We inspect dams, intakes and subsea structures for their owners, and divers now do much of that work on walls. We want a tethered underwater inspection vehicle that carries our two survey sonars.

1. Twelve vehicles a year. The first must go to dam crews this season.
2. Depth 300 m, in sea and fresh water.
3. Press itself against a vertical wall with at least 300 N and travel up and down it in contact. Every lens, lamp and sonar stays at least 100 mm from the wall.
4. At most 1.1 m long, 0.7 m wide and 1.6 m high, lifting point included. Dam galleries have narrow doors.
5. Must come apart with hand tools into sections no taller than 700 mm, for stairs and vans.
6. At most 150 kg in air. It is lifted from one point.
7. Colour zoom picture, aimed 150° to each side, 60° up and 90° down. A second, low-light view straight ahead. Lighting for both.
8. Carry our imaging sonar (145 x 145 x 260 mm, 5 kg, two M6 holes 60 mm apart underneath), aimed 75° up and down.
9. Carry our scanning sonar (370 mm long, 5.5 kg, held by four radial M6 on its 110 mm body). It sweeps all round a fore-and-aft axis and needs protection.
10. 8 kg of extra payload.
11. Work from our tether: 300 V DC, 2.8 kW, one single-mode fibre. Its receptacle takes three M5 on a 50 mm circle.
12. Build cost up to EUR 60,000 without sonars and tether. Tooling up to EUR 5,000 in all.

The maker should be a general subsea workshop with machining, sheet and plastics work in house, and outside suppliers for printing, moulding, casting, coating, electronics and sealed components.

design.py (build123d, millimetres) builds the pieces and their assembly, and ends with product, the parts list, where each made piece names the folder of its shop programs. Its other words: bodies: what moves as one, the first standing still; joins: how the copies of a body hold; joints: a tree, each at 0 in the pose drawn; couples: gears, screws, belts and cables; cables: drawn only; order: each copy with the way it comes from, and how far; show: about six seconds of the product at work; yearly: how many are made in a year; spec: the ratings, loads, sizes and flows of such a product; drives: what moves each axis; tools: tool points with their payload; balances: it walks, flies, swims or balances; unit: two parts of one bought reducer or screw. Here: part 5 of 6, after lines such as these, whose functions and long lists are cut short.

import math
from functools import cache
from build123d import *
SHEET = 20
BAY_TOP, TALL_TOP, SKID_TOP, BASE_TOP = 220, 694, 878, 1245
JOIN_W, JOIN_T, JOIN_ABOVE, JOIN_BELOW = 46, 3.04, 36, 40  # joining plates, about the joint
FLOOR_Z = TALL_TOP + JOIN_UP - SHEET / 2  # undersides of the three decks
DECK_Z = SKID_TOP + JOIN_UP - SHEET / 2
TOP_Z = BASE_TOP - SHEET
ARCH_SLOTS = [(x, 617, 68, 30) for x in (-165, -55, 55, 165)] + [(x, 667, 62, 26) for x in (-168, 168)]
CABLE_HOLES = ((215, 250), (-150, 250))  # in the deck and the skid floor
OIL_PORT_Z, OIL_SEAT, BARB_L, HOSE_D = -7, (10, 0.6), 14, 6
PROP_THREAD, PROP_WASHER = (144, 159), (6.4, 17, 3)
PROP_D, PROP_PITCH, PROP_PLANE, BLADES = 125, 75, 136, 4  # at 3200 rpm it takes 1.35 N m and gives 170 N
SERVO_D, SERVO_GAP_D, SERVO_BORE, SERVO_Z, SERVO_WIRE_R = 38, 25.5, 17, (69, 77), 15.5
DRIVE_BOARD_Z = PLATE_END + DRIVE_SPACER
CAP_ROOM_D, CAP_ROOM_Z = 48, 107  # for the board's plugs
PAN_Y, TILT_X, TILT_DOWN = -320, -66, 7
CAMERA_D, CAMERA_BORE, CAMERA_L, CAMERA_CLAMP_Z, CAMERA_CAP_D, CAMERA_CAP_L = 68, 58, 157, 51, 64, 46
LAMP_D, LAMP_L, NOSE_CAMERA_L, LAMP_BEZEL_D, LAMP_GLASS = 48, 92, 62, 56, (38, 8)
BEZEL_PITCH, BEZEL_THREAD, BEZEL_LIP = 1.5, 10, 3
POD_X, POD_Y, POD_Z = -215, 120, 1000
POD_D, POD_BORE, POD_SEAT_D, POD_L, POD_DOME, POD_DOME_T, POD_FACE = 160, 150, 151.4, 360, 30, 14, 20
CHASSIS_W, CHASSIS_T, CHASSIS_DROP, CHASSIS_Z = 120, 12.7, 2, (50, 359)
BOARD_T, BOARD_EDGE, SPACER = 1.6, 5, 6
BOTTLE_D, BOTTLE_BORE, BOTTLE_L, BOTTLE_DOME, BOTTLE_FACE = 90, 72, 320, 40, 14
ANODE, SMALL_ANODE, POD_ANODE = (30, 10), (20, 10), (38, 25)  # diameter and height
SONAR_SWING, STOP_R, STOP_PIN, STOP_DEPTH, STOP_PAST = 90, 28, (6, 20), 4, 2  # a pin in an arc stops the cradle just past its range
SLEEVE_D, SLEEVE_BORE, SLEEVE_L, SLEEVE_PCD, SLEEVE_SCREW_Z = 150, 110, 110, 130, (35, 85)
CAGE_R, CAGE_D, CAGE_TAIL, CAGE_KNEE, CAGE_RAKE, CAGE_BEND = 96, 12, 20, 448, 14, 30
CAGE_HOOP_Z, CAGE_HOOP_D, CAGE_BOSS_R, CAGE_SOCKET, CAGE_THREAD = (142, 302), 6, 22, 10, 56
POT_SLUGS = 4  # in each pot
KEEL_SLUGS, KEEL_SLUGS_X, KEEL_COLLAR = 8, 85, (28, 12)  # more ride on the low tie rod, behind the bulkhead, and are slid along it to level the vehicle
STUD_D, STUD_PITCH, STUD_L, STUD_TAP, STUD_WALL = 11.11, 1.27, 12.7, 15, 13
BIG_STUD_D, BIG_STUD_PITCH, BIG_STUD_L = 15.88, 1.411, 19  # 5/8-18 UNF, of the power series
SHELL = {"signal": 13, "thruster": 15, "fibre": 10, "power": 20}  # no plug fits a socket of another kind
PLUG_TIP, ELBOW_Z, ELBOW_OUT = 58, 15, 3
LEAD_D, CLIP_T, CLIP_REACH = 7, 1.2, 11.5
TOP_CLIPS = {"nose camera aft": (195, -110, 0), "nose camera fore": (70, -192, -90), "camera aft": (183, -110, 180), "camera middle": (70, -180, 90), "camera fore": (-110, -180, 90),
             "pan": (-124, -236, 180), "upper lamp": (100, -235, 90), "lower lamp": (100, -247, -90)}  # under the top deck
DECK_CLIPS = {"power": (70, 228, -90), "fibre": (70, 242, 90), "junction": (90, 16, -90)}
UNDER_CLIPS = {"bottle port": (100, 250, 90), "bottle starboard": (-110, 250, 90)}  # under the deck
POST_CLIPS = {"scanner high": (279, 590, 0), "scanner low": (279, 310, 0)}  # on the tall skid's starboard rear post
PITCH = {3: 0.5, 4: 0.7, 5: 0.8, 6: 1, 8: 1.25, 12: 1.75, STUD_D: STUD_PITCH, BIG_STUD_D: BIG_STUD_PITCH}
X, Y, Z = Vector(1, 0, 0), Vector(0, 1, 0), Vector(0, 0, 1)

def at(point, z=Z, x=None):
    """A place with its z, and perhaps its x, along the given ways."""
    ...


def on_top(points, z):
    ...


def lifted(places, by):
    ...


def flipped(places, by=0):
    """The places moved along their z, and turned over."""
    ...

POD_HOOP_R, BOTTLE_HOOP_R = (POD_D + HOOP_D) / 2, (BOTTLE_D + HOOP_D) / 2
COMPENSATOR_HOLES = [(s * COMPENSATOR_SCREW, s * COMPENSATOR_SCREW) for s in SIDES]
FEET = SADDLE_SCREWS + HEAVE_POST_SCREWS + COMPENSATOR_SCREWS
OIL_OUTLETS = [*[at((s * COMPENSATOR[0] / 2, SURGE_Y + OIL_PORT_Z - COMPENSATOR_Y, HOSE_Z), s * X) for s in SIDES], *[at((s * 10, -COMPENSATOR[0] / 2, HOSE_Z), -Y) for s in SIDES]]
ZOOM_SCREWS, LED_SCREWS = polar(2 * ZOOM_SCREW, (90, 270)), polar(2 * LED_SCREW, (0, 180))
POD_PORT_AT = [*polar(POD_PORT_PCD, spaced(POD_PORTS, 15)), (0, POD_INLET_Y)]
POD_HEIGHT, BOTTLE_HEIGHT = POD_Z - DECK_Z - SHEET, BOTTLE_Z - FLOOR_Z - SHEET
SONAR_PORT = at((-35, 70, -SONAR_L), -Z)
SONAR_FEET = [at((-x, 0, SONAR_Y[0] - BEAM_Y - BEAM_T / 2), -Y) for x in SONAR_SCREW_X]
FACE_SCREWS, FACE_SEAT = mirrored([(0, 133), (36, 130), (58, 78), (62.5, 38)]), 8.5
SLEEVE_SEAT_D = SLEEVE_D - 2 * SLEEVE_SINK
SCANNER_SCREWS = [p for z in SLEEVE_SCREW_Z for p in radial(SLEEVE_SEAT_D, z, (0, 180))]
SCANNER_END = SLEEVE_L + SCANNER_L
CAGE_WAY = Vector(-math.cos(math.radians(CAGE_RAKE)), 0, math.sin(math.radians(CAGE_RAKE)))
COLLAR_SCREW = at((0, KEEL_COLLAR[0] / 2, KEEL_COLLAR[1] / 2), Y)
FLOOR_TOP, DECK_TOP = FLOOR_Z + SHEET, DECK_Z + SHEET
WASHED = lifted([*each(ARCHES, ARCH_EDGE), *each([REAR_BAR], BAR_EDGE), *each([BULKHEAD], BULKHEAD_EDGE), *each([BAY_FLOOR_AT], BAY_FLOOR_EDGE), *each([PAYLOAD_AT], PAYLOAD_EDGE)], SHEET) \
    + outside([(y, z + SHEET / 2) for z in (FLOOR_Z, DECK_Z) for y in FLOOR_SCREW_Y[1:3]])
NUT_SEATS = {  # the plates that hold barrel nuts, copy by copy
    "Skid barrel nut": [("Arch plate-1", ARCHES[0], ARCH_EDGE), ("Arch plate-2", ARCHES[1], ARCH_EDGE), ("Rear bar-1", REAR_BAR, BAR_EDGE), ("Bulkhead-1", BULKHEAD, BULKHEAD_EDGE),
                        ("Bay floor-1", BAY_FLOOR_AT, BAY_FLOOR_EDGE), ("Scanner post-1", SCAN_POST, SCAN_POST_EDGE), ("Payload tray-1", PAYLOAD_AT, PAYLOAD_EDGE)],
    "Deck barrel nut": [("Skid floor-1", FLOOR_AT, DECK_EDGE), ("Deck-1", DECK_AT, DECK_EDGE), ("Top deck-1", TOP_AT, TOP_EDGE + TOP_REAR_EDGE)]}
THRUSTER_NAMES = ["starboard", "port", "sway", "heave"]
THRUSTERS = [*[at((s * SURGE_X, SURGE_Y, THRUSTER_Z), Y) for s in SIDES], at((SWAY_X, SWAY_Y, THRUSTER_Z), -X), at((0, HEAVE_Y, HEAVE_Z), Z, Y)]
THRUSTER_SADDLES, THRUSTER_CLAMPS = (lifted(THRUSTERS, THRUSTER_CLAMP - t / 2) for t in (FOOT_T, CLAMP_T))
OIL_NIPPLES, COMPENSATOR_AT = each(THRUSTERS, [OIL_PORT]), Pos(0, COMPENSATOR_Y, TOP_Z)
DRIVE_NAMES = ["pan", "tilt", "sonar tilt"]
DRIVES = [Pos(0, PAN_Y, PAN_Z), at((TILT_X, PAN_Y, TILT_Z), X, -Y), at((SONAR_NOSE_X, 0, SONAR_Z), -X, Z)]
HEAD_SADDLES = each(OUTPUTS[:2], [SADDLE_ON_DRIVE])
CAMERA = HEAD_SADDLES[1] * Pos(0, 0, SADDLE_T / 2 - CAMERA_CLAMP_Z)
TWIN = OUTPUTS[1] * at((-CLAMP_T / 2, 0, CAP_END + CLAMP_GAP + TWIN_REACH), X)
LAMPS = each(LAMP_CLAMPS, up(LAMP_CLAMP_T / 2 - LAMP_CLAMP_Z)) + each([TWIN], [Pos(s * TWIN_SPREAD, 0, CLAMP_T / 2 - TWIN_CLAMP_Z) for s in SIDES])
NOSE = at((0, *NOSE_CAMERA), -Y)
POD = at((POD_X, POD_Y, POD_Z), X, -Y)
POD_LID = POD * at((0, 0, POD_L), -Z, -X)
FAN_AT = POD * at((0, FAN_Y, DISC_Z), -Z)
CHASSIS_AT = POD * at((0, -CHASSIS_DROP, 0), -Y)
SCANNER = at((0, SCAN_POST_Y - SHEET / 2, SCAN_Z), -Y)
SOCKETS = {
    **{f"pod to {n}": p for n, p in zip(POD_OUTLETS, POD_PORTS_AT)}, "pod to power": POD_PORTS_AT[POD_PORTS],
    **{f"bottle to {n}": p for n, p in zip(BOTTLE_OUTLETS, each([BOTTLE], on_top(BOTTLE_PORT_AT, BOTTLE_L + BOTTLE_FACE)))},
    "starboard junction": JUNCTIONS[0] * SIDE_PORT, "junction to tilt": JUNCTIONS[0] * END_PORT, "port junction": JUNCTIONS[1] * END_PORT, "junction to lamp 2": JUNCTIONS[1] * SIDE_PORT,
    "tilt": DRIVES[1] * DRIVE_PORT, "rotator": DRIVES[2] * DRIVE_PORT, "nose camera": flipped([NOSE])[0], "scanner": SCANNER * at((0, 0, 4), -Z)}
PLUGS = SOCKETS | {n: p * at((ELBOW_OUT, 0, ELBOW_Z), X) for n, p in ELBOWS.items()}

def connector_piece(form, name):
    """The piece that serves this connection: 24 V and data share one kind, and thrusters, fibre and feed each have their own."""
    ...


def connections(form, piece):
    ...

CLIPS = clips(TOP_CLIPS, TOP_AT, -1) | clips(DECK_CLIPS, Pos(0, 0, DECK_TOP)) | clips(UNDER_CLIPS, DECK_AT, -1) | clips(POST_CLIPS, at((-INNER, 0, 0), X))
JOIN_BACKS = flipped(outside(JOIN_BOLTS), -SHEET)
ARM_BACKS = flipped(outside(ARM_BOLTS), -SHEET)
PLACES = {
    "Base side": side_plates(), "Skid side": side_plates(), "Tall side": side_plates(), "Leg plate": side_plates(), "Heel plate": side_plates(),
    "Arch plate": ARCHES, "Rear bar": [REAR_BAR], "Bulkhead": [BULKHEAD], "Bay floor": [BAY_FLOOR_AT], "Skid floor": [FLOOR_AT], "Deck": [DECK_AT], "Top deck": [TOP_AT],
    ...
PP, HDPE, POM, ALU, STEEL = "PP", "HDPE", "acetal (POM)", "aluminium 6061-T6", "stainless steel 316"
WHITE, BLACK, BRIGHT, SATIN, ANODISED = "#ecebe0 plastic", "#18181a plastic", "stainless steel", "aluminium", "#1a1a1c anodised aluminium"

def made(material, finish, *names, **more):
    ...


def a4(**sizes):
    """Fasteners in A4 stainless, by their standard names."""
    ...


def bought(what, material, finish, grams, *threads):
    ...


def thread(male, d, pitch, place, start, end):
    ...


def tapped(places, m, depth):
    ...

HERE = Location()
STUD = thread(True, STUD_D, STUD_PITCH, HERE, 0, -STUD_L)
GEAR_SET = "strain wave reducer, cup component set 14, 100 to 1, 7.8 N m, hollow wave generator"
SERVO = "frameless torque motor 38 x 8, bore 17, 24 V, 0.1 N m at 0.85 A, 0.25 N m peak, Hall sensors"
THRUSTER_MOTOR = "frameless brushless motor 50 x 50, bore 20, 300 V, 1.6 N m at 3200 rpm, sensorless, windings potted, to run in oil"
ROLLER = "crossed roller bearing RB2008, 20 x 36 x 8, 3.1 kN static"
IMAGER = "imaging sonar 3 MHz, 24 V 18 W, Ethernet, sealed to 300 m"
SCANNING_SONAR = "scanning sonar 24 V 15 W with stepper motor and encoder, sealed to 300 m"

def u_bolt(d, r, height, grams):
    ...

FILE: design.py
def connector_set(kind, rating, grams):
    """A socket, its plug and, where one is used, the right-angle socket of a kind."""
    d, name = SHELL[kind], "" if kind == "signal" else kind
    size, stud_thread = ("5/8-18", thread(True, BIG_STUD_D, BIG_STUD_PITCH, HERE, 0, -BIG_STUD_L)) if kind == "power" else ("7/16-20", STUD)
    forms = {
        "socket": bought(f"wet-mate bulkhead connector, {size}, shell {d}, {rating}, with face seal and leads", STEEL, BRIGHT, grams, stud_thread, thread(True, d, 1.25, HERE, 8, 20)),
        "elbow socket": bought(f"adjustable right-angle wet-mate bulkhead connector, {size}, shell {d}, {rating}, with lock nut, seal and leads", STEEL, BRIGHT, grams + 16, stud_thread,
                               thread(True, d, 1.25, at((ELBOW_OUT, 0, ELBOW_Z), X), 8, 20)),
        "plug": bought(f"keyed wet-mate cable plug with locking sleeve, shell {d}, {rating}", "acetal", "#c81e1e plastic", round(0.55 * grams), thread(False, d, 1.25, HERE, 8, 20))}
    return {connector_piece(form, name): piece for form, piece in forms.items() if connector_piece(form, name) in PLACES}


def bezel_thread(male, d, end):
    return {"threads": [thread(male, d, BEZEL_PITCH, HERE, end - BEZEL_THREAD - (0 if male else 2), end - (0 if male else 3))]}


PIECES = {
    **made(PP, WHITE, "Base side", "Skid side", "Tall side", "Leg plate", "Heel plate", "Arch plate", "Rear bar", "Bulkhead", "Bay floor", "Skid floor", "Deck", "Top deck",
           "Scanner post", "Payload tray", "Chassis disc"),
    **made(HDPE, BLACK, "Float band", "Side bumper", "Rear bumper", "Ballast pot", "Pod saddle", "Bottle saddle"),
    **made(HDPE, "#48484c plastic", "Keel plate"),
    **made("foam", "#ece000 paint", "Float", "Trim float"),
    **made("foam", "#222224 paint", "Keel float"),
    **made(POM, WHITE, "Bottle tube", "Bottle dome", "Scanner sleeve", "Pivot bush"),
    **made(POM, BLACK, "Crash bar plug"),
    **made(POM, "#c81e1e plastic", "Camera collar"),
    **made(POM, "#48464a plastic", "Cross bracket"),
    **made("PA12", "#35508f paint", "Nozzle"),
    **made("PA12", BLACK, "Right propeller", "Left propeller"),
    **made(STEEL, BRIGHT, "Joining plate", "Skid rod", "Lifting post", "Axle sleeve", "Port boss", "Drive nose", "Output shaft", "Encoder tail", "Lamp shaft", "Rotor shaft",
           "Cup washer", "Pan column", "Tilt barrel", "Pan base", "Tilt cap", "Camera cap", "Pivot pin", "Cage hoop", "Cage boss"),
    **made(STEEL, "#3c3c3e paint", "Ballast slug"),
    **made(STEEL, BRIGHT, "Propeller shaft", threads=[thread(True, 6, 1, HERE, PROP_THREAD[0] + 2, PROP_THREAD[1])]),
    **made(STEEL, BRIGHT, "Cage rod", threads=[thread(True, 12, PITCH[12], Pos(CAGE_R, 0, -SHEET - CAGE_TAIL), 0, CAGE_THREAD)]),
    **made(STEEL, BRIGHT, "Camera body", **bezel_thread(True, CAMERA_D, CAMERA_L)),
    **made(STEEL, BRIGHT, "Camera bezel", **bezel_thread(False, CAMERA_D, 0)),
    **made(ALU, SATIN, "Lamp body", **bezel_thread(True, LAMP_D, LAMP_L)),
    **made(ALU, SATIN, "Nose camera body", **bezel_thread(True, LAMP_D, NOSE_CAMERA_L)),
    **made(ALU, SATIN, "Lamp bezel", **bezel_thread(False, LAMP_D, 0)),
    **made(ALU, SATIN, "Thruster housing", "End shield", "Gear case", "Motor case", "End plate", "Camera plate", "Nose clamp", "Chassis", "Chassis foot"),
    **made(ALU, "#b4aea2 anodised aluminium", "Pod tube", "Pod dome", "Pod lid"),
    **made(ALU, "#6a6a68 anodised aluminium", "Head saddle", "Head clamp", "Lamp clamp", "Twin lamp clamp"),
    **made(ALU, ANODISED, "Tie rod", "Thruster cap", "Thruster saddle", "Thruster clamp", "Rotator barrel", "Rotator cap", "Rotator arm", "Pivot arm", "Drive hub", "Pivot hub", "Sonar beam",
           "Junction block", "Junction lid", "Bottle lid", "Heave post", "Lifting beam", "Scanner stay"),
    **made("aluminium 6063-T6", ANODISED, "Lower wheel arm", "Upper wheel arm"),
    **made(STEEL, "#77767a stainless steel", "Crash bar"),
    **made("FR4", "green", "Drive board", "Control board", "Power board"),
    **made("FR4", "white", "LED board"),
    **made("rubber EPDM", "black rubber", "Saddle pad"),

    # Screws that go into metal are set with medium thread lock; those in plastics are held by the thread's own friction, and through bolts by lock nuts.
    **a4(Frame_washer="ISO7089 M6", Nut_washer="ISO7089 M6", Stay_washer="ISO7089 M6", Bumper_washer="ISO7089 M6", Scanner_washer="ISO7089 M6", Cage_washer="ISO7089 M12",
         Large_washer="ISO7089 M8", Clip_washer="ISO7089 M4",
         Lock_nut="ISO7040 M6", Propeller_nut="ISO7040 M6", Large_lock_nut="ISO7040 M8", Cage_nut="ISO4032 M12", Cage_lock_nut="ISO7040 M12",
         Frame_screw="ISO7380 M6x50", Rod_screw="ISO7380 M6x35", Joining_bolt="ISO7380 M6x35", Arm_bolt="ISO7380 M6x35", Sleeve_screw="ISO7380 M6x35", Lamp_screw="ISO7380 M6x30",
         Stay_screw="ISO7380 M6x35", Saddle_screw="ISO7380 M6x30", Lifting_screw="ISO7380 M6x40", Flange_screw="ISO4762 M6x25", Heave_screw="ISO10642 M6x25",
         Crash_bar_bolt="ISO7380 M6x55", Bracket_bolt="ISO7380 M6x70", Post_screw="ISO10642 M6x50", Band_screw="ISO10642 M6x40", Yoke_screw="ISO10642 M6x35", Hub_screw="ISO10642 M6x25",
         Float_bolt="ISO4762 M8x110", Axle_bolt="ISO4762 M8x60", Pot_screw="ISO4762 M8x40", Slug_screw="ISO4762 M8x110", Collar_screw="ISO4026 M6x8",
         Bumper_screw="ISO4762 M6x55", Rear_bumper_screw="ISO4762 M6x35", Foam_bolt="ISO4762 M6x100", Eye_screw="ISO4762 M6x35", Sonar_screw="ISO4762 M6x40", Scanner_screw="ISO4762 M6x20",
         Receptacle_screw="ISO4762 M5x25", Nose_clamp_screw="ISO4762 M5x25", Anode_screw="ISO4762 M5x25", Clamp_screw="ISO4762 M5x20", Junction_screw="ISO4762 M5x60",
         Chassis_screw="ISO4762 M5x35", Tongue_screw="ISO4762 M5x25", Small_anode_screw="ISO4762 M5x20", Pod_anode_screw="ISO4762 M5x35",
         Pan_screw="ISO10642 M5x30", Hub_set_screw="ISO4026 M5x5", Nose_set_screw="ISO4026 M5x10",
         Output_screw="ISO4762 M4x12", Pinch_screw="ISO4762 M4x20", Disc_screw="ISO4762 M4x20", Interface_screw="ISO4762 M4x10", Earth_screw="ISO4762 M4x8", Fan_screw="ISO4762 M4x35", Clip_screw="ISO7380 M4x16",
         Nozzle_screw="ISO10642 M4x12", Pod_screw="ISO10642 M4x10", Pivot_screw="ISO10642 M4x12", Bottle_lid_screw="ISO10642 M4x16", Bottle_dome_screw="ISO10642 M4x20",
         Sonar_face_screw="ISO4762 M3x16", Camera_plate_screw="ISO4762 M3x8", Drive_board_screw="ISO7380 M3x10", Board_screw="ISO7380 M3x12", Probe_screw="ISO7380 M3x12", LED_screw="ISO7380 M3x6", Module_screw="ISO7380 M3x6",
         Nose_camera_screw="ISO7380 M3x6", Terminal_screw="ISO7380 M3x6", Sensor_screw="ISO7380 M3x8", Junction_lid_screw="ISO10642 M3x10", Stop_pin="ISO2338 6x20",
         Thruster_screw="ISO10642 M3x8", Barrel_screw="ISO10642 M3x12", Camera_screw="ISO10642 M3x10", Drive_pin="ISO2338 3x20", Output_dowel="ISO2338 4x10"),
    **{n: {"bought": f"ISO4762 M3x{length}", "material": "alloy steel, class 12.9", "finish": "blackened steel"} for n, length in {"Cup screw": 10, "Spline screw": 35, "Case screw": 45}.items()},

    **{n: bought("cross dowel barrel nut M6, 10 x 16, slotted, stainless A4", STEEL, BRIGHT, 8, thread(False, 6, 1, at((0, 0, -SHEET / 2), X), -5, 5)) for n in NUT_SEATS},
    "Float washer": bought("mudguard washer 8.4 x 30 x 1.5, stainless A4", STEEL, BRIGHT, 8),
    "Slug washer": bought("heavy washer 8.4 x 30 x 4, stainless A4", STEEL, BRIGHT, 20),
    "Shaft collar": bought("shaft collar DIN 705 A, 16 x 28 x 12, anodised aluminium", ALU, ANODISED, 13, *tapped([COLLAR_SCREW], 6, 6)),
    **{n: bought("mudguard washer 6.4 x 30 x 1.5, stainless A4", STEEL, BRIGHT, 8) for n in ("Foam washer", "Lifting washer")},
    "Saddle washer": bought("large washer ISO 7093 M6, 6.4 x 18 x 1.6, stainless A4", STEEL, BRIGHT, 2.8),
    "Propeller washer": bought("thick washer DIN 7349 M6, 6.4 x 17 x 3, stainless A4", STEEL, BRIGHT, 4.6),
    "Thrust shim": bought("shim ring DIN 988 10 x 16 x 1, stainless A4", STEEL, BRIGHT, 1),
    "Bearing shim": bought("laminated shim ring 31 x 35.8, peeled to 0.2 at assembly", STEEL, BRIGHT, 0.4),
    "Spacer": bought("spacer sleeve 3.2 x 6 x 6, aluminium", ALU, SATIN, 0.3),
    "Drive spacer": bought("spacer sleeve 3.2 x 6 x 4, aluminium", ALU, SATIN, 0.2),
    "Pod hoop": u_bolt(POD_D, POD_HOOP_R, POD_HEIGHT, 110),
    "Bottle hoop": u_bolt(BOTTLE_D, BOTTLE_HOOP_R, BOTTLE_HEIGHT, 78),
    "Lifting eye": bought("eye bolt DIN580 M12, 340 kg, stainless A4", STEEL, BRIGHT, 163, thread(True, 12, 1.75, HERE, 0, -20.5)),
    "Circlip": bought("shaft circlip DIN 471 20 x 1.2, groove 19 x 1.3", "spring steel", "blackened spring steel", 1.3) | {"flexible": True},
    **{n: {"bought": size, "material": "rubber NBR", "finish": "black rubber"} for n, size in {"Thruster ring": "ORING 48x2", "Junction ring": "ORING 50x2", "Drive ring": "ORING 52x2", "Camera ring": "ORING 54x2",
       "Camera window ring": "ORING 55x2", "Window ring": "ORING 37x2", "Pod ring": "ORING 145x3.5", "Bottle ring": "ORING 66x3.5"}.items()},
    **{f"{n} bearing {part}": {"bought": f"BEARING {size}"} for n, size in {"Thruster": 6001, "Rotor": 6802, "Tail": 6800}.items() for part in ("inner", "outer")},
    **{f"Output bearing {part}": bought(ROLLER, "bearing steel", "bright steel", grams) for part, grams in (("inner", 12), ("outer", 28))},
    "Thruster seal": bought("rotary shaft seal 14 x 24 x 7, stainless spring, with dirt lip", "rubber FKM", "black rubber", 4),
    "Seal sleeve": bought("shaft sleeve 12 x 14 x 14 with lead-in, ground zirconia ceramic, 1200 HV", "zirconia", "#f0eee6 plastic", 3.4),
    "Oil nipple": bought("barbed hose nipple M5 for 4 bore hose, with bonded seal, stainless A4", STEEL, BRIGHT, 3, thread(True, 5, PITCH[5], HERE, 0, -6)),
    "Bleed screw": bought("button head sealing screw M3 x 4, with an FKM ring under its head, stainless A4", STEEL, BRIGHT, 0.4, thread(True, 3, PITCH[3], HERE, 0, -4)),
    "Compensator": bought("rolling-diaphragm oil pressure compensator, 0.1 litre, sprung to 0.3 bar over the sea, four outlets and a fill valve", "acetal", BLACK, 420,
                          *tapped(on_top(COMPENSATOR_HOLES, 0), 6, 17)),
    "Output seal": bought("rotary shaft seal 20 x 35 x 5, spring-loaded lip, 40 bar", "rubber FKM", "black rubber", 7),
    "Tail seal": bought("rotary shaft seal 10 x 18 x 5, spring-loaded lip, 40 bar", "rubber FKM", "black rubber", 2),
    "Thruster stator": bought(THRUSTER_MOTOR, "laminated silicon steel with copper windings", "copper", 470),
    "Thruster rotor": bought(THRUSTER_MOTOR, "steel ring with neodymium magnets", "nickel", 165),
    "Servo stator": bought(SERVO, "laminated silicon steel with copper windings", "copper", 55),
    "Servo rotor": bought(SERVO, "steel ring with neodymium magnets", "nickel", 22),
    "Circular spline": bought(GEAR_SET, "cast iron", "grey steel", 45),
    "Flexspline": bought(GEAR_SET, "alloy steel", "bright steel", 18),
    "Wave generator": bought(GEAR_SET, "bearing steel", "bright steel", 27),
    "Encoder magnet": bought("ring magnet 15 x 10 x 3.5, diametral, for an absolute magnetic encoder", "neodymium", "nickel", 2.6),
    "Wheel": bought("solid rubber wheel 125 x 32, bore 12, plain bearing", "PA6 centre with a solid tread", "#242426 plastic", 380),
    "Lamp window": bought("toughened glass disc 38 x 8", "glass", "clear", 22),
    "Camera window": bought("toughened glass disc 56 x 10", "glass", "clear", 61),
    "Zoom camera": bought("colour zoom block camera, 24 V 5 W", "aluminium and glass", "#55484e plastic", 260, *tapped(flipped(on_top(ZOOM_SCREWS, 0)), 3, 6)),
    "Low light camera": bought("low light camera module 32 mm, 24 V 2 W", "aluminium and glass", "#6c6078 plastic", 20),
    "Fibre multiplexer": bought("fibre multiplexer for two video channels, Ethernet and RS-485, 24 V 6 W", "aluminium", SATIN, 220),
    "Converter": bought("isolated DC converter, 300 V to 24 V, 300 W", "aluminium", BLACK, 230),
    "Thruster controller": bought("sensorless brushless motor controller, 300 V 4 A, isolated PWM input", "aluminium", "#28447c plastic", 75),
    "Sonar interface": bought("Ethernet switch with RS-485 server and fused outputs, 24 V 4 W", "aluminium", SATIN, 380),
    "Heading sensor": bought("attitude and heading unit with compass, gyro and accelerometer, 24 V 0.5 W, RS-485", "aluminium", "#d0641e plastic", 12),
    "Terminal block": bought("screw terminal block, 8 poles, 24 V 10 A", "PA6", "#8c8c8c plastic", 9),
    "Depth sensor": bought("pressure and temperature sensor 40 bar, 3.3 V, I2C, 7/16-20", STEEL, BRIGHT, 45, STUD),
    **{f"Fan {n}": bought("axial fan 60 x 60 x 25, 24 V 2 W, 38 m3/h, solid corners", "PBT-GF30", BLACK, grams) for n, grams in (("frame", 42), ("rotor", 26))},
    "Thermal pad": bought("thermal pad 32 x 0.5, die-cut silicone, 3 W/mK, insulating", "silicone", "grey rubber", 1.2),
    "Earth lug": bought("bare ring terminal M4, for the earth wire", "copper, tinned", "tin", 1.2),
    "Cable clip": bought("nylon P-clip 7 mm, 10 wide, M4, black", "PA6", BLACK, 0.7) | {"flexible": True},
    "Leak probe": bought("leak probe, two electrodes on a strip", "FR4", "green", 1),
    "Wire bush": bought("nylon wire bush, grommet for hole 6, 10 long", "PA6", BLACK, 0.1),
    "Wire sleeve": bought("nylon wire bush, grommet for hole 4, 7.5 long", "PA6", BLACK, 0.05),
    "Vent plug": bought("vacuum test plug 7/16-20 with face seal", STEEL, BRIGHT, 18, STUD),
    "Tether receptacle": bought("hybrid wet-mate tether receptacle, 300 V 25 A and one fibre", STEEL, BRIGHT, 620),
    "Beacon": bought("acoustic positioning transponder with its own cells, sealed to 300 m", "acetal", BLACK, 520, *tapped([Rot(180, 0, 0)], 8, 22)),
    "Imaging sonar": bought(IMAGER, "aluminium", ANODISED, 4900, *tapped(SONAR_FEET, 6, 12), *tapped([SONAR_PORT], STUD_D, STUD_TAP), *tapped(on_top(FACE_SCREWS, 0), 3, 9)),
    "Sonar face": bought(IMAGER, "polyurethane", "#5c5c5e plastic", 150),
    "Sonar lens": bought(IMAGER, "polymethylpentene", "#a8a8a6 plastic", 12),
    "Sonar panel": bought(IMAGER, "polyurethane", "#b4bcc6 plastic", 8),
    "Scanner body": bought(SCANNING_SONAR, "aluminium", ANODISED, 4800, *tapped(lifted(SCANNER_SCREWS, (SLEEVE_BORE - SLEEVE_SEAT_D) / 2), 6, 10), *tapped([at((0, 0, 4), -Z)], STUD_D, STUD_TAP)),
    "Scanner head": bought(SCANNING_SONAR, "aluminium", ANODISED, 340),
    "Scanner transducer": bought(SCANNING_SONAR, "polyurethane", "#a89cac plastic", 190),
    # Each anode's seat is bare. The pod's guards the thrusters too, through their earth cores.
    **{n: bought(f"zinc anode {d} x {h}", "zinc", "zinc", grams) for n, (d, h), grams in (("Anode", ANODE, 40), ("Small anode", SMALL_ANODE, 17), ("Pod anode", POD_ANODE, 160))},
    # Connectors, vent plug and depth sensor come with the O-ring that seals them on their flat seats; it is not drawn apart
    **connector_set("signal", "8 pins, 24 V 5 A a pin", 26),
    **connector_set("thruster", "3 pins and earth, 600 V 10 A", 30),
    **connector_set("fibre", "optical, one single-mode fibre", 22),
    **connector_set("power", "2 pins and earth, 600 V 25 A", 70),
}


def copies(name, *numbers):
    """The names of some copies of a piece, or of all."""
    return [f"{name}-{k}" for k in numbers or range(1, len(PLACES[name]) + 1)]


def span(first, last):
    return range(first, last + 1)


def share(k, count):
    """The k-th run of count copy numbers."""
    return span((k - 1) * count + 1, k * count)


def unit(k, *names):
    return [f"{n}-{k}" for n in names]


def propeller_of(k):
    return "Left propeller-1" if k == 1 else f"Right propeller-{k - 1}"


TAILS = ["Encoder tail-1", "Lamp shaft-1", "Encoder tail-2"]
BARRELS, CAPS = ["Pan column-1", "Tilt barrel-1", "Rotator barrel-1"], ["Pan base-1", "Tilt cap-1", "Rotator cap-1"]


def stator_side(k):
    return [*unit(k, "Drive nose", "Gear case", "Motor case", "End plate", "Circular spline", "Servo stator", "Output seal", "Output bearing outer", "Bearing shim", "Drive board", "Wire sleeve"),
            BARRELS[k - 1], CAPS[k - 1], *[c for n in ("Rotor bearing outer", "Drive ring") for c in copies(n, *share(k, 2))],
            *[c for n in ("Spline screw", "Case screw", "Drive spacer", "Drive board screw") for c in copies(n, *share(k, 3))], *copies("Barrel screw", *share(k, 6))]


def output_side(k):
    return [*unit(k, "Output shaft", "Output bearing inner", "Flexspline", "Encoder magnet", "Cup washer", "Circlip", "Output dowel"), TAILS[k - 1],
            *copies("Cup screw", *share(k, 6)), *copies("Output screw", *share(k, 3))]


def connector(form, name):
    piece = connector_piece(form, name)
    return f"{piece}-{connections(form, piece).index(name) + 1}"


def socket(name):
    return connector("socket" if name in SOCKETS else "elbow socket", name)


def plug(name):
    return connector("plug", name)


def connectors(*names):
    return [copy(n) for n in names for copy in (socket, plug)]


WHEEL_NAMES = ["lower starboard wheel", "upper starboard wheel", "lower port wheel", "upper port wheel"]
BODIES = {
    "frame": ["Deck-1"],
    **{f"{n} propeller": [*unit(k, "Propeller shaft", "Thruster rotor", "Seal sleeve", "Drive pin", "Thrust shim", "Propeller washer", "Propeller nut"), propeller_of(k), *copies("Thruster bearing inner", *share(k, 2))]
       for k, n in enumerate(THRUSTER_NAMES, 1)},
    **{f"{n} rotor": [*unit(k, "Rotor shaft", "Servo rotor", "Wave generator"), *copies("Rotor bearing inner", *share(k, 2))] for k, n in enumerate(DRIVE_NAMES, 1)},
    "pan link": [*output_side(1), *stator_side(2), *unit(1, "Head saddle", "Head clamp", "Tail bearing outer", "Tail seal", "Port boss"), *copies("Clamp screw", 9, 10), *connectors("tilt")],
    "camera head": [*output_side(2), *unit(2, "Head saddle", "Head clamp"), *copies("Clamp screw", 11, 12), *connectors("camera", "lamp 3", "lamp 4"),
                    *[c for n in PLACES if n.startswith("Camera") for c in copies(n)], *unit(1, "Zoom camera", "Twin lamp clamp", "Hub set screw", "Tail bearing inner"),
                    *[c for k in (3, 4) for c in unit(k, "Lamp body", "Thermal pad", "LED board", "Lamp window", "Lamp bezel", "Window ring", "Pinch screw")], *copies("LED screw", *span(5, 8))],
    "sonar cradle": [*output_side(3), *unit(1, "Drive hub", "Pivot hub", "Pivot pin", "Sonar beam", "Imaging sonar", "Sonar face", "Sonar lens", "Sonar panel"),
                     *copies("Hub screw"), *copies("Pivot screw"), *copies("Sonar screw"), *copies("Sonar face screw"), *connectors("imaging sonar")],
    "scanner head": unit(1, "Scanner head", "Scanner transducer"),
    "fan rotor": ["Fan rotor-1"],
    **{n: [f"Wheel-{k}"] for k, n in enumerate(WHEEL_NAMES, 1)},
}


def hinge(name, on, moves, place, **more):
    return {"name": name, "type": "hinge", "on": on, "moves": moves, "at": tuple(place.position), "axis": tuple(Plane(place).z_dir), **more}


CARRIERS = ["frame", "pan link", "frame"]
JOINTS = [
    *[hinge(f"{n} thruster", "frame", f"{n} propeller", t * Pos(0, 0, PROP_PLANE)) for n, t in zip(THRUSTER_NAMES, THRUSTERS)],
    # The three ranges are the controller's, read from the absolute angle sensors
    hinge("pan", "frame", "pan link", DRIVES[0], range=[-175, 175]),
    hinge("tilt", "pan link", "camera head", DRIVES[1], range=[-70 - TILT_DOWN, 100 - TILT_DOWN]),
    hinge("sonar tilt", "frame", "sonar cradle", DRIVES[2], range=[-SONAR_SWING, SONAR_SWING]),
    *[hinge(f"{n} motor", on, f"{n} rotor", d * Pos(0, 0, SERVO_Z[0])) for n, on, d in zip(DRIVE_NAMES, CARRIERS, DRIVES)],
    hinge("scan", "frame", "scanner head", SCANNER * Pos(0, 0, SCANNER_END)),
    hinge("fan", "frame", "fan rotor", FAN_AT),
    *[hinge(n, "frame", n, at(w.position, X)) for n, w in zip(WHEEL_NAMES, PLACES["Wheel"])],
]


def joined(how, *pairs):
    return [[a, b, how] for a, b in pairs]


def thruster_joins(k):
    housing, shaft = unit(k, "Thruster housing", "Propeller shaft")
    (rear, front) = share(k, 2)
    return [*joined("glue", (f"Thruster stator-{k}", housing), (f"Thruster rotor-{k}", shaft), (f"Seal sleeve-{k}", shaft), (f"Wire bush-{k}", f"End shield-{k}")),
            *joined("clamp", (f"Thruster clamp-{k}", housing)),
            *joined("press", (f"End shield-{k}", housing), (f"Thruster bearing outer-{rear}", f"End shield-{k}"), (f"Thruster bearing outer-{front}", housing), (f"Thruster seal-{k}", housing), (f"Drive pin-{k}", shaft),
                    *[(c, shaft) for c in copies("Thruster bearing inner", rear, front)])]


def drive_joins(k):
    nose, output, hollow, case = unit(k, "Drive nose", "Output shaft", "Rotor shaft", "Motor case")
    front, rear = share(k, 2)
    return [*joined("glue", (f"Servo stator-{k}", case), (f"Servo rotor-{k}", hollow), (f"Wave generator-{k}", hollow), (f"Encoder magnet-{k}", TAILS[k - 1]),
                    (TAILS[k - 1], output), (f"Wire sleeve-{k}", f"End plate-{k}")),  # retaining compound
            *joined("press", (f"Output dowel-{k}", output), (f"Output seal-{k}", nose), (f"Rotor bearing outer-{front}", case), (f"Rotor bearing outer-{rear}", f"End plate-{k}"),
                    (f"Output bearing inner-{k}", output), (f"Output bearing outer-{k}", nose), *[(c, hollow) for c in copies("Rotor bearing inner", front, rear)])]


JOINED = [
    *[j for k in span(1, 4) for j in thruster_joins(k)], *[j for k in span(1, 3) for j in drive_joins(k)],
    # Lip seals are drawn at their seats' size, without the oversize that they are sold with
    *joined("press", ("Tail bearing inner-1", "Lamp shaft-1"), ("Tail bearing outer-1", "Tilt cap-1"), ("Tail seal-1", "Tilt cap-1"), ("Pivot bush-1", "Pivot arm-1"), ("Stop pin-1", "Pivot arm-1"),
            ("Camera collar-1", "Camera cap-1")),
    *[j for n, plates in NUT_SEATS.items() for j in joined("press", *zip(copies(n), [holder for holder, _, edge in plates for _ in edge]))],
    *joined("clamp", ("Head clamp-1", "Tilt barrel-1"), ("Head clamp-2", "Camera body-1"), ("Rotator arm-1", "Rotator barrel-1"),
            *[(f"Lamp clamp-{k}", f"Lamp body-{k}") for k in (1, 2)], *[("Twin lamp clamp-1", f"Lamp body-{k}") for k in (3, 4)],
            *[(h, "Pod tube-1") for h in copies("Pod hoop")], *[(h, "Bottle tube-1") for h in copies("Bottle hoop")]),
    *joined("weld", *[(rod, other) for rod in copies("Cage rod") for other in (*copies("Cage hoop"), "Cage boss-1")]),  # TIG
    *joined("weld", ("Port boss-1", "Tilt barrel-1")),  # by laser all round, so that the bore stays true
]

DRIVEN = [
    *[{"joint": f"{n} thruster", "by": unit(k, "Thruster stator", "Thruster rotor"), "rated": 1.6, "peak": 3.2, "speed": 3200 * 6} for k, n in enumerate(THRUSTER_NAMES, 1)],
    *[{"joint": n, "by": unit(k, "Servo stator", "Servo rotor"), "rated": 6, "peak": 16, "speed": 30} for k, n in enumerate(DRIVE_NAMES, 1)],
    {"joint": "scan", "by": ["Scanner body-1", "Scanner head-1"], "rated": 0.5, "peak": 0.8, "speed": 90},
]


# Order of assembly. A step's way is given in the coordinates of the product.

def place_of(copy):
    name, _, k = copy.rpartition("-")
    return PLACES[name][int(k) - 1]


def first(*names):
    return {"put": list(names)}


def put(names, way, travel, frame=HERE):
    """One step, from a way given in frame."""
    names = [names] if isinstance(names, str) else names
    return {"put": names, "from": [round(v, 6) for v in (frame * Pos(way)).position - frame.position], "travel": travel}


def fit(names, travel=60):
    """Steps for fasteners and the like, which come in along their own z."""
    ways = {}
    for c in names:
        ways.setdefault(tuple(round(v, 6) + 0 for v in Plane(place_of(c)).z_dir), []).append(c)
    return [{"put": group, "from": list(way), "travel": travel} for way, group in ways.items()]


def group(name, *steps):
    return {"group": name, "steps": list(steps)}


def bearing(name, k):
    return unit(k, f"{name} bearing inner", f"{name} bearing outer")


def nuts(numbers):
    return [*fit(copies("Nut washer", *numbers), 15), *fit(copies("Lock nut", *numbers), 15)]


def led_out(names, lift, drop):
    """Steps for washers and nuts inside the frame, which come in from its nearer end."""
    ways = {}
    for c in names:
        place = place_of(c)
        end = math.copysign(1, place.position.Y)
        ways.setdefault((tuple(round(v * lift, 3) + 0 for v in Plane(place).z_dir), end), []).append(c)
    return [{"put": group, "path": [list(off), *[[0, 6 * end, -drop]] * (drop > 0), [0, 520 * end, 0]]} for (off, end), group in ways.items()]


def screwed_in(*names):
    return fit([socket(n) for n in names], 16)


def plugged(*names):
    return fit([plug(n) for n in names], 14)


def wired(*names):
    return screwed_in(*names) + plugged(*names)


def earthed(k):
    return [*fit([f"Earth lug-{k}"], 40), *fit([f"Earth screw-{k}"], 40)]


def clipped(places):
    """The clips are hung on their leads, and screwed down with them."""
    return [s for piece in ("Cable clip", "Clip washer", "Clip screw") for s in fit(copies(piece, *[[*CLIPS].index(n) + 1 for n in places]), 20)]


def thruster_steps(k):
    t, (rear, front), name = THRUSTERS[k - 1], share(k, 2), f"{THRUSTER_NAMES[k - 1]} thruster"
    return [group(f"rotor {k}", first(f"Propeller shaft-{k}"), put(f"Thruster rotor-{k}", -Z, 80, t), put(bearing("Thruster", rear), -Z, 15, t), put(bearing("Thruster", front), Z, 75, t),
                  put(f"Seal sleeve-{k}", Z, 65, t)),
            group(f"cap {k}", first(f"Thruster cap-{k}"), put(f"Thruster ring-{k}", Z, 10, t), *screwed_in(name), *earthed(k), *fit([f"Oil nipple-{k}"], 12)),
            group(f"shield {k}", first(f"End shield-{k}"), put(f"Wire bush-{k}", Z, 15, t)),
            group(f"thruster {k}", first(f"Thruster housing-{k}"), put(f"Thruster stator-{k}", -Z, 95, t), put(f"@rotor {k}", -Z, 165, t), put(f"@shield {k}", -Z, 30, t), *earthed(5 + k),
                  put(f"@cap {k}", -Z, 20, t), *fit(copies("Thruster screw", *share(k, 3)), 15), *fit([f"Bleed screw-{k}"], 10),
                  put(f"Thruster seal-{k}", Z, 60, t), put(f"Thrust shim-{k}", Z, 50, t), put(f"Drive pin-{k}", X, 25, t),
                  put(f"Nozzle-{k}", Z, 70, t), *fit(copies("Nozzle screw", *share(k, 4)), 15), put(propeller_of(k), Z, 60, t), *fit([f"Propeller washer-{k}"], 30), *fit([f"Propeller nut-{k}"], 30),
                  *plugged(name))]


def drive_steps(k):
    """A socket goes in while its housing is open; its lead is then plugged to the board, and the cap goes on last."""
    d, (front, rear), name = DRIVES[k - 1], share(k, 2), ("pan", "tilt", "rotator")[k - 1]
    in_cap = [screwed_in(name), [put(bearing("Tail", 1), -Z, 15, d), put("Tail seal-1", Z, 12, d)], []][k - 1]
    return [group(f"output {k}", first(f"Output shaft-{k}"), put(TAILS[k - 1], Z, 20, d), put(bearing("Output", k), -Z, 35, d), put(f"Circlip-{k}", -Z, 22, d), put(f"Output dowel-{k}", -Z, 10, d)),
            group(f"servo rotor {k}", first(f"Rotor shaft-{k}"), put(f"Servo rotor-{k}", Z, 25, d), put(bearing("Rotor", rear), Z, 12, d), put(bearing("Rotor", front), -Z, 22, d)),
            group(f"servo {k}", first(f"Motor case-{k}"), put(f"Servo stator-{k}", Z, 22, d), put(f"@servo rotor {k}", Z, 40, d), put(f"Wave generator-{k}", -Z, 15, d), put(f"End plate-{k}", Z, 12, d), put(f"Wire sleeve-{k}", Z, 12, d)),
            group(f"drive cap {k}", first(CAPS[k - 1]), put(f"Drive ring-{rear}", -Z, 10, d), *in_cap),
            group(f"drive {k}", first(f"Drive nose-{k}"), put(f"Drive ring-{front}", Z, 15, d), put(f"@output {k}", Z, 40, d), put(f"Output seal-{k}", -Z, 20, d),
                  *[put(f"{n}-{k}", Z, 120, d) for n in ("Bearing shim", "Gear case", "Flexspline", "Cup washer")], *fit(copies("Cup screw", *share(k, 6)), 40),
                  put(f"Circular spline-{k}", Z, 95, d), *fit(copies("Spline screw", *share(k, 3)), 45), put(f"@servo {k}", Z, 95, d), *fit(copies("Case screw", *share(k, 3))),
                  *fit(copies("Drive spacer", *share(k, 3)), 15), put(f"Drive board-{k}", Z, 50, d), *fit(copies("Drive board screw", *share(k, 3)), 20), put(f"Encoder magnet-{k}", Z, 55, d),
                  put("@ported barrel" if k == 2 else BARRELS[k - 1], Z, 140, d), *(screwed_in(name) if k > 1 else []),
                  put(f"@drive cap {k}", Z, 45, d), *fit(copies("Barrel screw", *share(k, 6)), 20), *plugged(name))]


def glazing(k, frame):
    return [put(f"Window ring-{k}", Z, 12, frame), put(f"Lamp window-{k}", Z, 15, frame), put(f"Lamp bezel-{k}", Z, 20, frame)]


def lamp_steps(k):
    lamp = LAMPS[k - 1]
    return [group(f"lamp {k}", first(f"Lamp body-{k}"), *screwed_in(f"lamp {k}"), put(f"Thermal pad-{k}", Z, 25, lamp), put(f"LED board-{k}", Z, 25, lamp), *fit(copies("LED screw", *share(k, 2)), 30),
                  *glazing(k, lamp))]


def junction_steps(k):
    return [group(f"junction lid {k}", first(f"Junction lid-{k}"), put(f"Junction ring-{k}", Z, 10), *fit([f"Terminal block-{k}"], 15), *fit(copies("Terminal screw", *share(k, 2)), 15)),
            group(f"junction {k}", first(f"Junction block-{k}"), *screwed_in(*JUNCTION_SOCKETS[k - 1]), put(f"@junction lid {k}", -Z, 25), *fit(copies("Junction lid screw", *share(k, 4)), 15), *anode(k))]


def anode(k):
    return [*fit([f"Small anode-{k}"], 30), *fit([f"Small anode screw-{k}"], 35)]


def footed(*runs):
    """Washers and screws of the saddles (1 to 3), the heave post (4) and the compensator (5), from above."""
    return [s for n in ("Saddle washer", "Saddle screw") for s in fit(copies(n, *[c for k in runs for c in share(k, 4) if c <= len(FEET)]), 35)]


def clamped(k, what, saddle_at, cap):
    return [put(what, Y, 50, saddle_at), put(cap, Y, 50, saddle_at), *fit(copies("Clamp screw", *share(k, 2)), 25)]


def at_height(name, low, high):
    return [c for c, p in zip(copies(name), PLACES[name]) if low <= p.position.Z < high]


def middle_screws(*decks):
    """The numbers of the screws that hold a deck between its sides before the joining plates go on."""
    return [k for k, p in enumerate(WASHED, 1) if any(abs(p.position.Z - z - SHEET / 2) < 1 for z in decks)]


def tacked(deck):
    return [s for n in ("Frame washer", "Frame screw") for s in fit(copies(n, *middle_screws(deck)))]


def fastened(low, high):
    """The other screws and nuts of the side plates between two heights."""
    done = [c for n in ("Frame washer", "Frame screw") for c in copies(n, *middle_screws(FLOOR_Z, DECK_Z))] + copies("Frame washer", *LAMP_WASHERS, *SLEEVE_WASHERS)
    backs = [k for k, p in enumerate(JOIN_BACKS, 1) if low <= p.position.Z < high]
    return [*[s for n in ("Frame washer", "Frame screw", "Rod screw", "Joining bolt") for s in fit([c for c in at_height(n, low, high) if c not in done])],
            *[s for n in ("Nut washer", "Lock nut") for s in led_out([f"{n}-{k}" for k in backs], 14.5, 25)]]


ARM_NUTS = span(len(JOIN_BACKS) + 1, len(JOIN_BACKS + ARM_BACKS))


def deck_nuts(start, end):
    return nuts(span(ARM_NUTS[-1] + start, ARM_NUTS[-1] + end))


def armed_side(side, arm, k, tier):
    bolts = share(2 * k + tier - 1, 2)
    return group(f"{side} {k}", first(f"{side}-{k}"), *fit([f"{arm}-{k}"], 20), *fit(copies("Arm bolt", *bolts), 40), *nuts([ARM_NUTS[b - 1] for b in bolts]))


LAMP_WASHERS, SLEEVE_WASHERS = span(len(WASHED) + 5, len(WASHED) + 6), span(len(WASHED) + 7, len(WASHED) + 10)
POD_SOCKETS, BOTTLE_SOCKETS = ([n for n in SOCKETS if n.startswith(owner)] for owner in ("pod to", "bottle to"))
JUNCTION_SOCKETS = [["starboard junction", *[f"junction to {n}" for n in ("tilt", "lamp 1", "pan")]], ["port junction", *[f"junction to lamp {k}" for k in (2, 3, 4)]]]

ORDER = [
    *[s for k in span(1, 4) for s in thruster_steps(k) + lamp_steps(k)],
    group("ported barrel", first("Tilt barrel-1"), *fit(["Port boss-1"], 15)),
    *[s for k in span(1, 3) for s in drive_steps(k)], *junction_steps(1), *junction_steps(2),
    group("zoom block", first("Camera plate-1"), put("Zoom camera-1", Z, 15, CAMERA), *fit(copies("Camera plate screw", 1, 2), 15)),
    group("camera back", first("Camera cap-1"), put("Camera collar-1", Z, 35, CAMERA), put("Camera ring-1", Z, 10, CAMERA), *screwed_in("camera"), put("@zoom block", Z, 15, CAMERA), *fit(copies("Camera plate screw", 3, 4), 15)),
    group("camera", first("Camera body-1"), put("Camera window ring-1", Z, 12, CAMERA), put("Camera window-1", Z, 15, CAMERA), put("Camera bezel-1", Z, 20, CAMERA),
          put("@camera back", -Z, 150, CAMERA), *fit(copies("Camera screw"), 15), *plugged("camera")),
    group("nose camera", first("Nose camera body-1"), *screwed_in("nose camera"), put("Low light camera-1", Z, 40, NOSE), *fit(copies("Nose camera screw"), 40), *glazing(5, NOSE),
          put("Nose clamp-1", -Z, 60, NOSE), *fit(["Nose set screw-1"], 15), *plugged("nose camera")),
    group("tilt unit", first("@drive 2"), put("Head saddle-2", -Z, 15, DRIVES[1]), *fit(copies("Output screw", 4, 5, 6), 50), *clamped(6, "@camera", HEAD_SADDLES[1], "Head clamp-2"),
          put("Twin lamp clamp-1", Z, 25, DRIVES[1]), *fit(["Hub set screw-1"], 15), *[put(f"@lamp {k}", Z, 100, TWIN) for k in (3, 4)], *fit(copies("Pinch screw", 3, 4), 25), *plugged("lamp 3", "lamp 4")),
    group("head", first("@drive 1"), put("Head saddle-1", -Z, 15), *fit(copies("Output screw", 1, 2, 3), 50), *clamped(5, "@tilt unit", HEAD_SADDLES[0], "Head clamp-1")),
    *[group(f"hung thruster {k}", first(f"Thruster saddle-{k}"), *clamped(k, f"@thruster {k}", THRUSTER_SADDLES[k - 1], f"Thruster clamp-{k}")) for k in (1, 2, 4)],
    group("heave unit", first("@hung thruster 4"), put("Heave post-1", X, 20), *fit(copies("Heave screw"))),
    group("lifting gear", first("Lifting beam-1"), put("Lifting post-1", Z, 20), *fit(copies("Flange screw"), 35)),
    group("top", first("Top deck-1"), *fit(copies("Deck barrel nut", *span(17, 27)), 25), put("Thruster saddle-3", -Z, 20), put("Compensator-1", -Z, 20), *footed(3, 5),
          put("@lifting gear", Z, 20), *fit(copies("Lifting washer"), 15), *fit(copies("Lifting screw"), 50), put("@heave unit", -Z, 60), *footed(4),
          *clamped(3, "@thruster 3", THRUSTER_SADDLES[2], "Thruster clamp-3"), *[put(f"@hung thruster {k}", -Z, 30) for k in (1, 2)], *footed(1, 2),
          put("Beacon-1", Z, 20), *fit(["Large washer-17"], 15), *fit(["Pot screw-5"], 40), put("Tether receptacle-1", Z, 25), *fit(copies("Receptacle screw"), 30),
          put("@head", -Z, 30), *fit(copies("Pan screw")), put("@nose camera", -Y, 80), *fit(copies("Nose clamp screw"), 30), *clipped(TOP_CLIPS)),
    group("chassis", first("Chassis-1"), put("Chassis foot-1", Z, 15, CHASSIS_AT), *fit(copies("Tongue screw"), 30)),
    group("support", first("Chassis disc-1"), *fit(["Leak probe-1"], 15), *fit(copies("Probe screw"), 15), *fit(unit(1, "Fan frame", "Fan rotor"), 15), *fit(copies("Fan screw"), 40)),
    group("electronics", first("Pod lid-1"), *[put(f"Pod ring-{k}", Z, 35, POD_LID) for k in (3, 4)], *screwed_in(*POD_SOCKETS), *fit(["Depth sensor-1", "Vent plug-1"], 16), *earthed(5),
          *fit(["Pod anode-1"], 30), *fit(["Pod anode screw-1"], 40),
          put("@chassis", -X, 45), *fit(copies("Chassis screw"), 60), *fit([*copies("Fibre multiplexer"), *copies("Converter"), *copies("Thruster controller")], 20), *fit(copies("Module screw"), 20),
          *fit(copies("Spacer"), 15), *fit(["Control board-1", "Power board-1"], 15), *fit(copies("Board screw"), 15), put("@support", -X, 15), *fit(copies("Disc screw"), 20)),
    group("dome", first("Pod dome-1"), *[put(f"Pod ring-{k}", X, 35) for k in (1, 2)]),
    group("pod", first("Pod tube-1"), put("@dome", -X, 40), put("@electronics", X, 360), *fit(copies("Pod screw"), 20), *plugged(*POD_SOCKETS)),
    group("deck", first("Deck-1"), *fit(copies("Deck barrel nut", *span(9, 16)), 25), put(copies("Pod saddle"), Z, 20), *fit(copies("Saddle pad", 1, 2), 20),
          put("@pod", Z, 60), put(copies("Pod hoop"), Z, 210), *deck_nuts(1, 4),
          *[put(f"@junction {k}", Z, 20) for k in (1, 2)], *fit(copies("Junction screw"), 70), *plugged(*JUNCTION_SOCKETS[0], *JUNCTION_SOCKETS[1]), *clipped(DECK_CLIPS | UNDER_CLIPS),
          put("Keel plate-1", -Z, 20), put("Keel float-1", -Z, 20), put("Trim float-1", -Z, 25), *fit(copies("Foam washer"), 30), *fit(copies("Foam bolt"), 125)),
    group("bottle front", first("Bottle dome-1"), put("Bottle ring-1", Y, 15), *fit(["Heading sensor-1"], 20), *fit(copies("Sensor screw"), 25), put("Sonar interface-1", Y, 15), *fit(copies("Interface screw"), 15)),
    group("bottle back", first("Bottle lid-1"), put("Bottle ring-2", -Y, 15), *screwed_in(*BOTTLE_SOCKETS), *anode(3)),
    group("bottle", first("Bottle tube-1"), put("@bottle front", -Y, 225), put("@bottle back", Y, 30), *fit(copies("Bottle dome screw") + copies("Bottle lid screw"), 25), *plugged(*BOTTLE_SOCKETS)),
    group("rotator", first("@drive 3"), put("Rotator arm-1", X, 70), *fit(["Eye screw-1"], 40)),
    group("cradle", first("Sonar beam-1"), put("Drive hub-1", -X, 15), put("Pivot hub-1", X, 15), *fit(copies("Hub screw"), 30), put("Pivot pin-1", -X, 35), *fit(copies("Pivot screw"), 15),
          put("@rotator", -X, 15), *fit(copies("Output screw", 7, 8, 9), 20), put(unit(1, "Imaging sonar", "Sonar face", "Sonar lens", "Sonar panel"), Z, 70), *fit(copies("Sonar screw"), 100),
          *fit(copies("Sonar face screw"), 25), *wired("imaging sonar")),
    group("pivot arm", first("Pivot arm-1"), put("Pivot bush-1", -X, 20), put("Stop pin-1", -X, 20)),
    group("yoke", first("@cradle"), put("@pivot arm", X, 25), *fit(copies("Anode"), 15), *fit(copies("Anode screw"), 30)),
    group("crash bar", first("Crash bar-1"), *fit(copies("Crash bar plug"), 75)),
    group("skid floor", first("Skid floor-1"), *fit(copies("Deck barrel nut", *span(1, 8)), 25), put("@yoke", -Z, 20), *fit(copies("Yoke screw")),
          put("@crash bar", -Z, 20), *fit(copies("Crash bar bolt"), 65), *deck_nuts(9, 12),
          put(copies("Bottle saddle"), Z, 20), *fit(copies("Saddle pad", 3, 4), 30), put("@bottle", Z, 40), put(copies("Bottle hoop"), Z, 150), *deck_nuts(5, 8)),
    group("cage", first("Cage boss-1"), *[put(f"Cage rod-{k}", -CAGE_WAY, 15, p) for k, p in enumerate(PLACES["Cage rod"], 1)], put("Cage hoop-1", -Y, 340), put("Cage hoop-2", -Y, 180), put(copies("Cage nut"), Y, 60),
          put(copies("Cage washer", 1, 2, 3, 4), Y, 60)),
    group("scanner", first("Scanner post-1"), *fit(copies("Skid barrel nut", 21, 22), 25), put(copies("Scanner stay"), Y, 20), *fit(copies("Stay washer", 1, 2), 15), *fit(copies("Stay screw", 1, 2), 40),
          put("Scanner sleeve-1", -Y, 20), *fit(copies("Frame washer", *SLEEVE_WASHERS), 15), *fit(copies("Sleeve screw"), 40),
          put(unit(1, "Scanner body", "Scanner head", "Scanner transducer"), -Y, 115), *fit(copies("Scanner washer"), 20), *fit(copies("Scanner screw"), 35), *fit([socket("scanner")], 45), *plugged("scanner"), put("@cage", -Y, 420), *fit(copies("Cage washer", 5, 6, 7, 8), 25), *fit(copies("Cage lock nut"), 25)),
    group("bay floor", first("Bay floor-1"), *fit(copies("Skid barrel nut", *span(17, 20)), 25), put("@scanner", Z, 20), *fit(copies("Post screw", 1, 2))),
    *[group(f"pot {k}", first(f"Ballast pot-{k}"), *[put(c, -Z, 155) for c in copies("Ballast slug", *share(k, POT_SLUGS))], *fit([f"Slug washer-{k}"], 140), *fit([f"Slug screw-{k}"], 185)) for k in (1, 2)],
    group("ballast", first("Bulkhead-1"), *fit(copies("Skid barrel nut", *span(13, 16)), 25), put("@pot 1", -Y, 20), put("@pot 2", -Y, 20), *fit(copies("Large washer", *span(13, 16)), 15), *fit(copies("Pot screw", 1, 2, 3, 4), 40)),
    group("front arch", first("Arch plate-1"), *fit(copies("Skid barrel nut", 1, 2, 3, 4), 25), put("Cross bracket-1", -Y, 15), *fit(copies("Bracket bolt"), 75), *deck_nuts(13, 14)),
    group("tall skid", first("Tall side-1"), *clipped(POST_CLIPS), put(["@front arch"], X, 20), put(["Arch plate-2", "Rear bar-1", *copies("Tie rod", 1, 2)], X, 20), *fit(copies("Skid barrel nut", *span(5, 12)), 25),
          put("Tall side-2", X, 20), *fastened(BAY_TOP + JOIN_ABOVE, TALL_TOP - JOIN_BELOW)),
    group("bay", first("@bay floor"), put("Leg plate-1", -X, 20), put("Leg plate-2", X, 20), *fastened(0, SHEET)),
    group("keel", first("Tie rod-3"), *[put(c, X, 280) for c in ("Shaft collar-1", *copies("Ballast slug", *span(2 * POT_SLUGS + 1, 2 * POT_SLUGS + KEEL_SLUGS)), "Shaft collar-2")], *fit(copies("Collar screw"), 15)),
    group("payload tray", first("Payload tray-1"), *fit(copies("Skid barrel nut", *span(23, 26)), 25)),
    group("heel", first("@ballast"), put("Heel plate-1", -X, 25), put("@payload tray", X, 20), put("@keel", X, 20), put("Heel plate-2", X, 25), *fastened(SHEET, BAY_TOP - JOIN_BELOW)),
    *[armed_side(side, arm, k, tier) for k in (1, 2) for tier, (side, arm) in enumerate((("Skid side", "Lower wheel arm"), ("Base side", "Upper wheel arm")))],
    group("shallow skid", first("@skid floor"), put("@Skid side 1", -X, 30), put(copies("Skid rod"), Z, 40), put("@Skid side 2", X, 30), *tacked(FLOOR_Z)),
    group("base vehicle", first("@deck"), put("@Base side 1", -X, 30), put("Tie rod-4", Y, 40), put("@Base side 2", X, 30), *tacked(DECK_Z), *fastened(DECK_TOP, TOP_Z)),
    first("@bay"), put("@heel", Z, 230), *fit(copies("Stay washer", 3, 4), 15), *fit(copies("Stay screw", 3, 4), 40), put("@tall skid", Z, 40),
    *fit(at_height("Joining plate", 0, TALL_TOP), 15), *fastened(BAY_TOP - JOIN_BELOW, BAY_TOP + JOIN_ABOVE),
    put("@shallow skid", Z, 400),
    *fit(at_height("Joining plate", TALL_TOP, SKID_TOP), 15), *fastened(TALL_TOP - JOIN_BELOW, TALL_TOP + JOIN_ABOVE),
    put("@base vehicle", Z, 120),
    *fit(at_height("Joining plate", SKID_TOP, BASE_TOP), 15), *fastened(SKID_TOP - JOIN_BELOW, DECK_TOP),
    put("@top", Z, 300), *fit([*copies("Side bumper"), "Rear bumper-1"], 20), *fit(copies("Bumper washer"), 25), *fit(copies("Bumper screw"), 75), *fit(copies("Rear bumper screw"), 55),
    put("Float band-1", Z, 160), *fit(copies("Band screw"), 40), put("Float-1", Z, 160), *fit(copies("Float washer"), 65), *fit(copies("Float bolt"), 170),
    *led_out(copies("Large washer", *span(5, 8)), 22, 0), *led_out(copies("Large lock nut", *span(5, 8)), 22, 0), *fit(["Lifting eye-1"], 30),
    *[s for k in (1, 2) for s in (group(f"fixed lamp {k}", first(f"@lamp {k}"), put(f"Lamp clamp-{k}", -Z, 80, LAMPS[k - 1]), *fit([f"Pinch screw-{k}"], 25), *plugged(f"lamp {k}")),
                                  put(f"@fixed lamp {k}", Z, 120, LAMPS[k - 1]))],
    *fit(copies("Frame washer", *LAMP_WASHERS), 15), *fit(copies("Lamp screw"), 35),
    *fit(copies("Axle sleeve"), 20), *fit(copies("Wheel"), 45), *fit(copies("Large washer", *span(9, 12)), 15), *fit(copies("Axle bolt"), 70),
    *fit(copies("Large washer", 1, 2, 3, 4), 30), *fit(copies("Large lock nut", 1, 2, 3, 4), 30),
]

# Supply rails
# - 300 V DC, 9.4 A, 17 A peak: surface unit, tether, receptacle and pod inlet (25 A), power board (41 A terminals).
#   The tether's grip is shackled through a swivel to the lifting eye, which is set with thread lock, so the receptacle carries no pull.
#   The surface unit holds the supply's fuse and earth fault trip; its stop button opens the supply contactor, which cuts every drive.
#   The power board fuses each of the four thruster controllers (2.1 A, 4 A peak) and the converter (1 A). Each controller has its own lead to its motor.
# - Earth: the tether's earth core ends on a lug in the pod lid. Each thruster lead carries it on to a lug in the cap and one on the end shield.
# - 24 V, 10 A peak of the converter's 12.5: control board with the pod's fan, and through its fused outlets to
#   the starboard junction (4.6 A peak: pan and tilt drive boards, and the starboard lamp), the port junction (three lamps, 0.35 A each),
#   both cameras, the multiplexer, and the bottle (3.7 A peak: sonar tilt drive board, imaging sonar, scanning sonar, heading sensor).
#   A drive's motor takes 0.75 A, and 2.1 A at its peak torque; its board cuts the bridge at 2.4 A.
# - 3.3 V: regulated on the control board for the processor, gyro and depth sensor, and on each drive board for its Hall sensors and angle sensor.
# - Data: the fibre passes the lid in an optical connector to the multiplexer. Both cameras' video and the bottle's Ethernet go from their sockets straight to it,
#   and one RS-485 line from it to the control board. A second RS-485 line runs to the three drive boards and the zoom camera; PWM goes to the thruster controllers.
# - Oil: the compensator keeps the four thruster motors 0.3 bar over the sea, so that their lip seals carry no depth.
# The cores between two units are drawn as one wire, and the hoses without their ear clamps

WIRE_D, THIN_WIRE, LEAD_BEND = 2, 1.5, 3.6  # bends in diameters
TURN_IN, TURN_OUT = 26, 38  # where a lead turns, ahead of its plug


def tip(name, ahead=0):
    return (PLUGS[name] * Pos(0, 0, PLUG_TIP + ahead)).position


def lead(*corners, d=LEAD_D, on="frame", to=None, riding=0):
    """A cable through corners, each rounded. Its last corners ride on the body that it goes to."""
    points, through = [Vector(c) for c in corners], []
    ways = [(b - a).normalized() for a, b in zip(points, points[1:])]
    for k, p in enumerate(points):
        before, after = ways[max(k - 1, 0)], ways[min(k, len(ways) - 1)]
        cut = LEAD_BEND * d * math.tan(math.acos(min(1, before.dot(after))) / 2)
        for q, way in ((p - before * cut, before), (p + after * cut, after)):
            if through and (q - Vector(through[-1][1])).length < 0.45 * d:
                if k < len(ways):
                    continue
                through.pop()
            through.append([to if k >= len(points) - riding else on, [round(v, 2) for v in q], [round(v, 4) for v in way]])
    return {"d": d, "finish": "black rubber", "through": through}


def between(start, end, *corners, out=TURN_IN, **more):
    """A lead from plug to plug."""
    return lead(tip(start), tip(start, out), *corners, tip(end, TURN_IN), tip(end), **more)


def wire(frame, *corners, on="frame", d=WIRE_D):
    """Wires inside a housing, in its own coordinates."""
    return lead(*[(frame * Pos(c)).position for c in corners], d=d, on=on)


def level_with(point, x=None, y=None, z=None):
    """A point, or the turn ahead of a plug, moved along some axes."""
    return Vector(*[old if new is None else new for old, new in zip(tip(point, TURN_IN) if isinstance(point, str) else point, (x, y, z))])


def clip(name, **moved):
    """A point in line with a clip."""
    return level_with((CLIPS[name] * Pos(-CLIP_REACH, 0, LEAD_D / 2 + CLIP_T)).position, **moved)


def from_pod(name, *corners, **more):
    return between(f"pod to {name}", name, *corners, **more)


def from_bottle(name, y, *corners, **more):
    return between(f"bottle to {name}", name, level_with(f"bottle to {name}", y=y), *corners, **more)


def from_junction(name, *corners, **more):
    return between(f"junction to {name}", name, *corners, **more)


def from_lid(port, *corners, beside=0, d=WIRE_D):
    x, y = POD_PORT_AT[port]
    return wire(POD, (x + beside, y, POD_L + POD_FACE - STUD_L), (x + beside, y, POD_L - 12), *corners, d=d)

def hose(k, *corners):
    """From the compensator's k-th outlet to that thruster's nipple."""
    start, end = ((place * Pos(0, 0, BARB_L)).position for place in (COMPENSATOR_AT * OIL_OUTLETS[k], OIL_NIPPLES[k]))
    return lead(start, *corners, (OIL_NIPPLES[k] * Pos(0, 0, OIL_TURN)).position, end, d=HOSE_D)


def to_lug(lug, start, turn_z):
    """An earth wire from a thruster's socket; it crosses the cap at turn_z."""
    ahead, inside = ((lug * LUG_MOUTH * Pos(x, 0, 0)).position for x in (5.6, -5))
    return [(*start, MOTOR_STUD), (*start, turn_z), level_with(ahead, z=turn_z), ahead, inside]


def to_drive_board(socket_at, *corners):
    """The corners of a lead that comes down on a plug of the drive board."""
    return [*corners, (*socket_at, CAP_ROOM_Z - 2), (*socket_at, DRIVE_BOARD_Z + BOARD_T)]


OVER_POD, TETHER_FOOT = POD_Z + POD_D / 2 + 18, BASE_TOP - 16
(DOWN_X, DOWN_Y), (DROP_X, DROP_Y) = CABLE_HOLES
SLOT_X, SLOT_Z = ARCH_SLOTS[4][:2]
CONTROL_FACE, POWER_FACE = -CHASSIS_DROP + SPACER + BOARD_T, -CHASSIS_DROP - CHASSIS_T - SPACER - BOARD_T
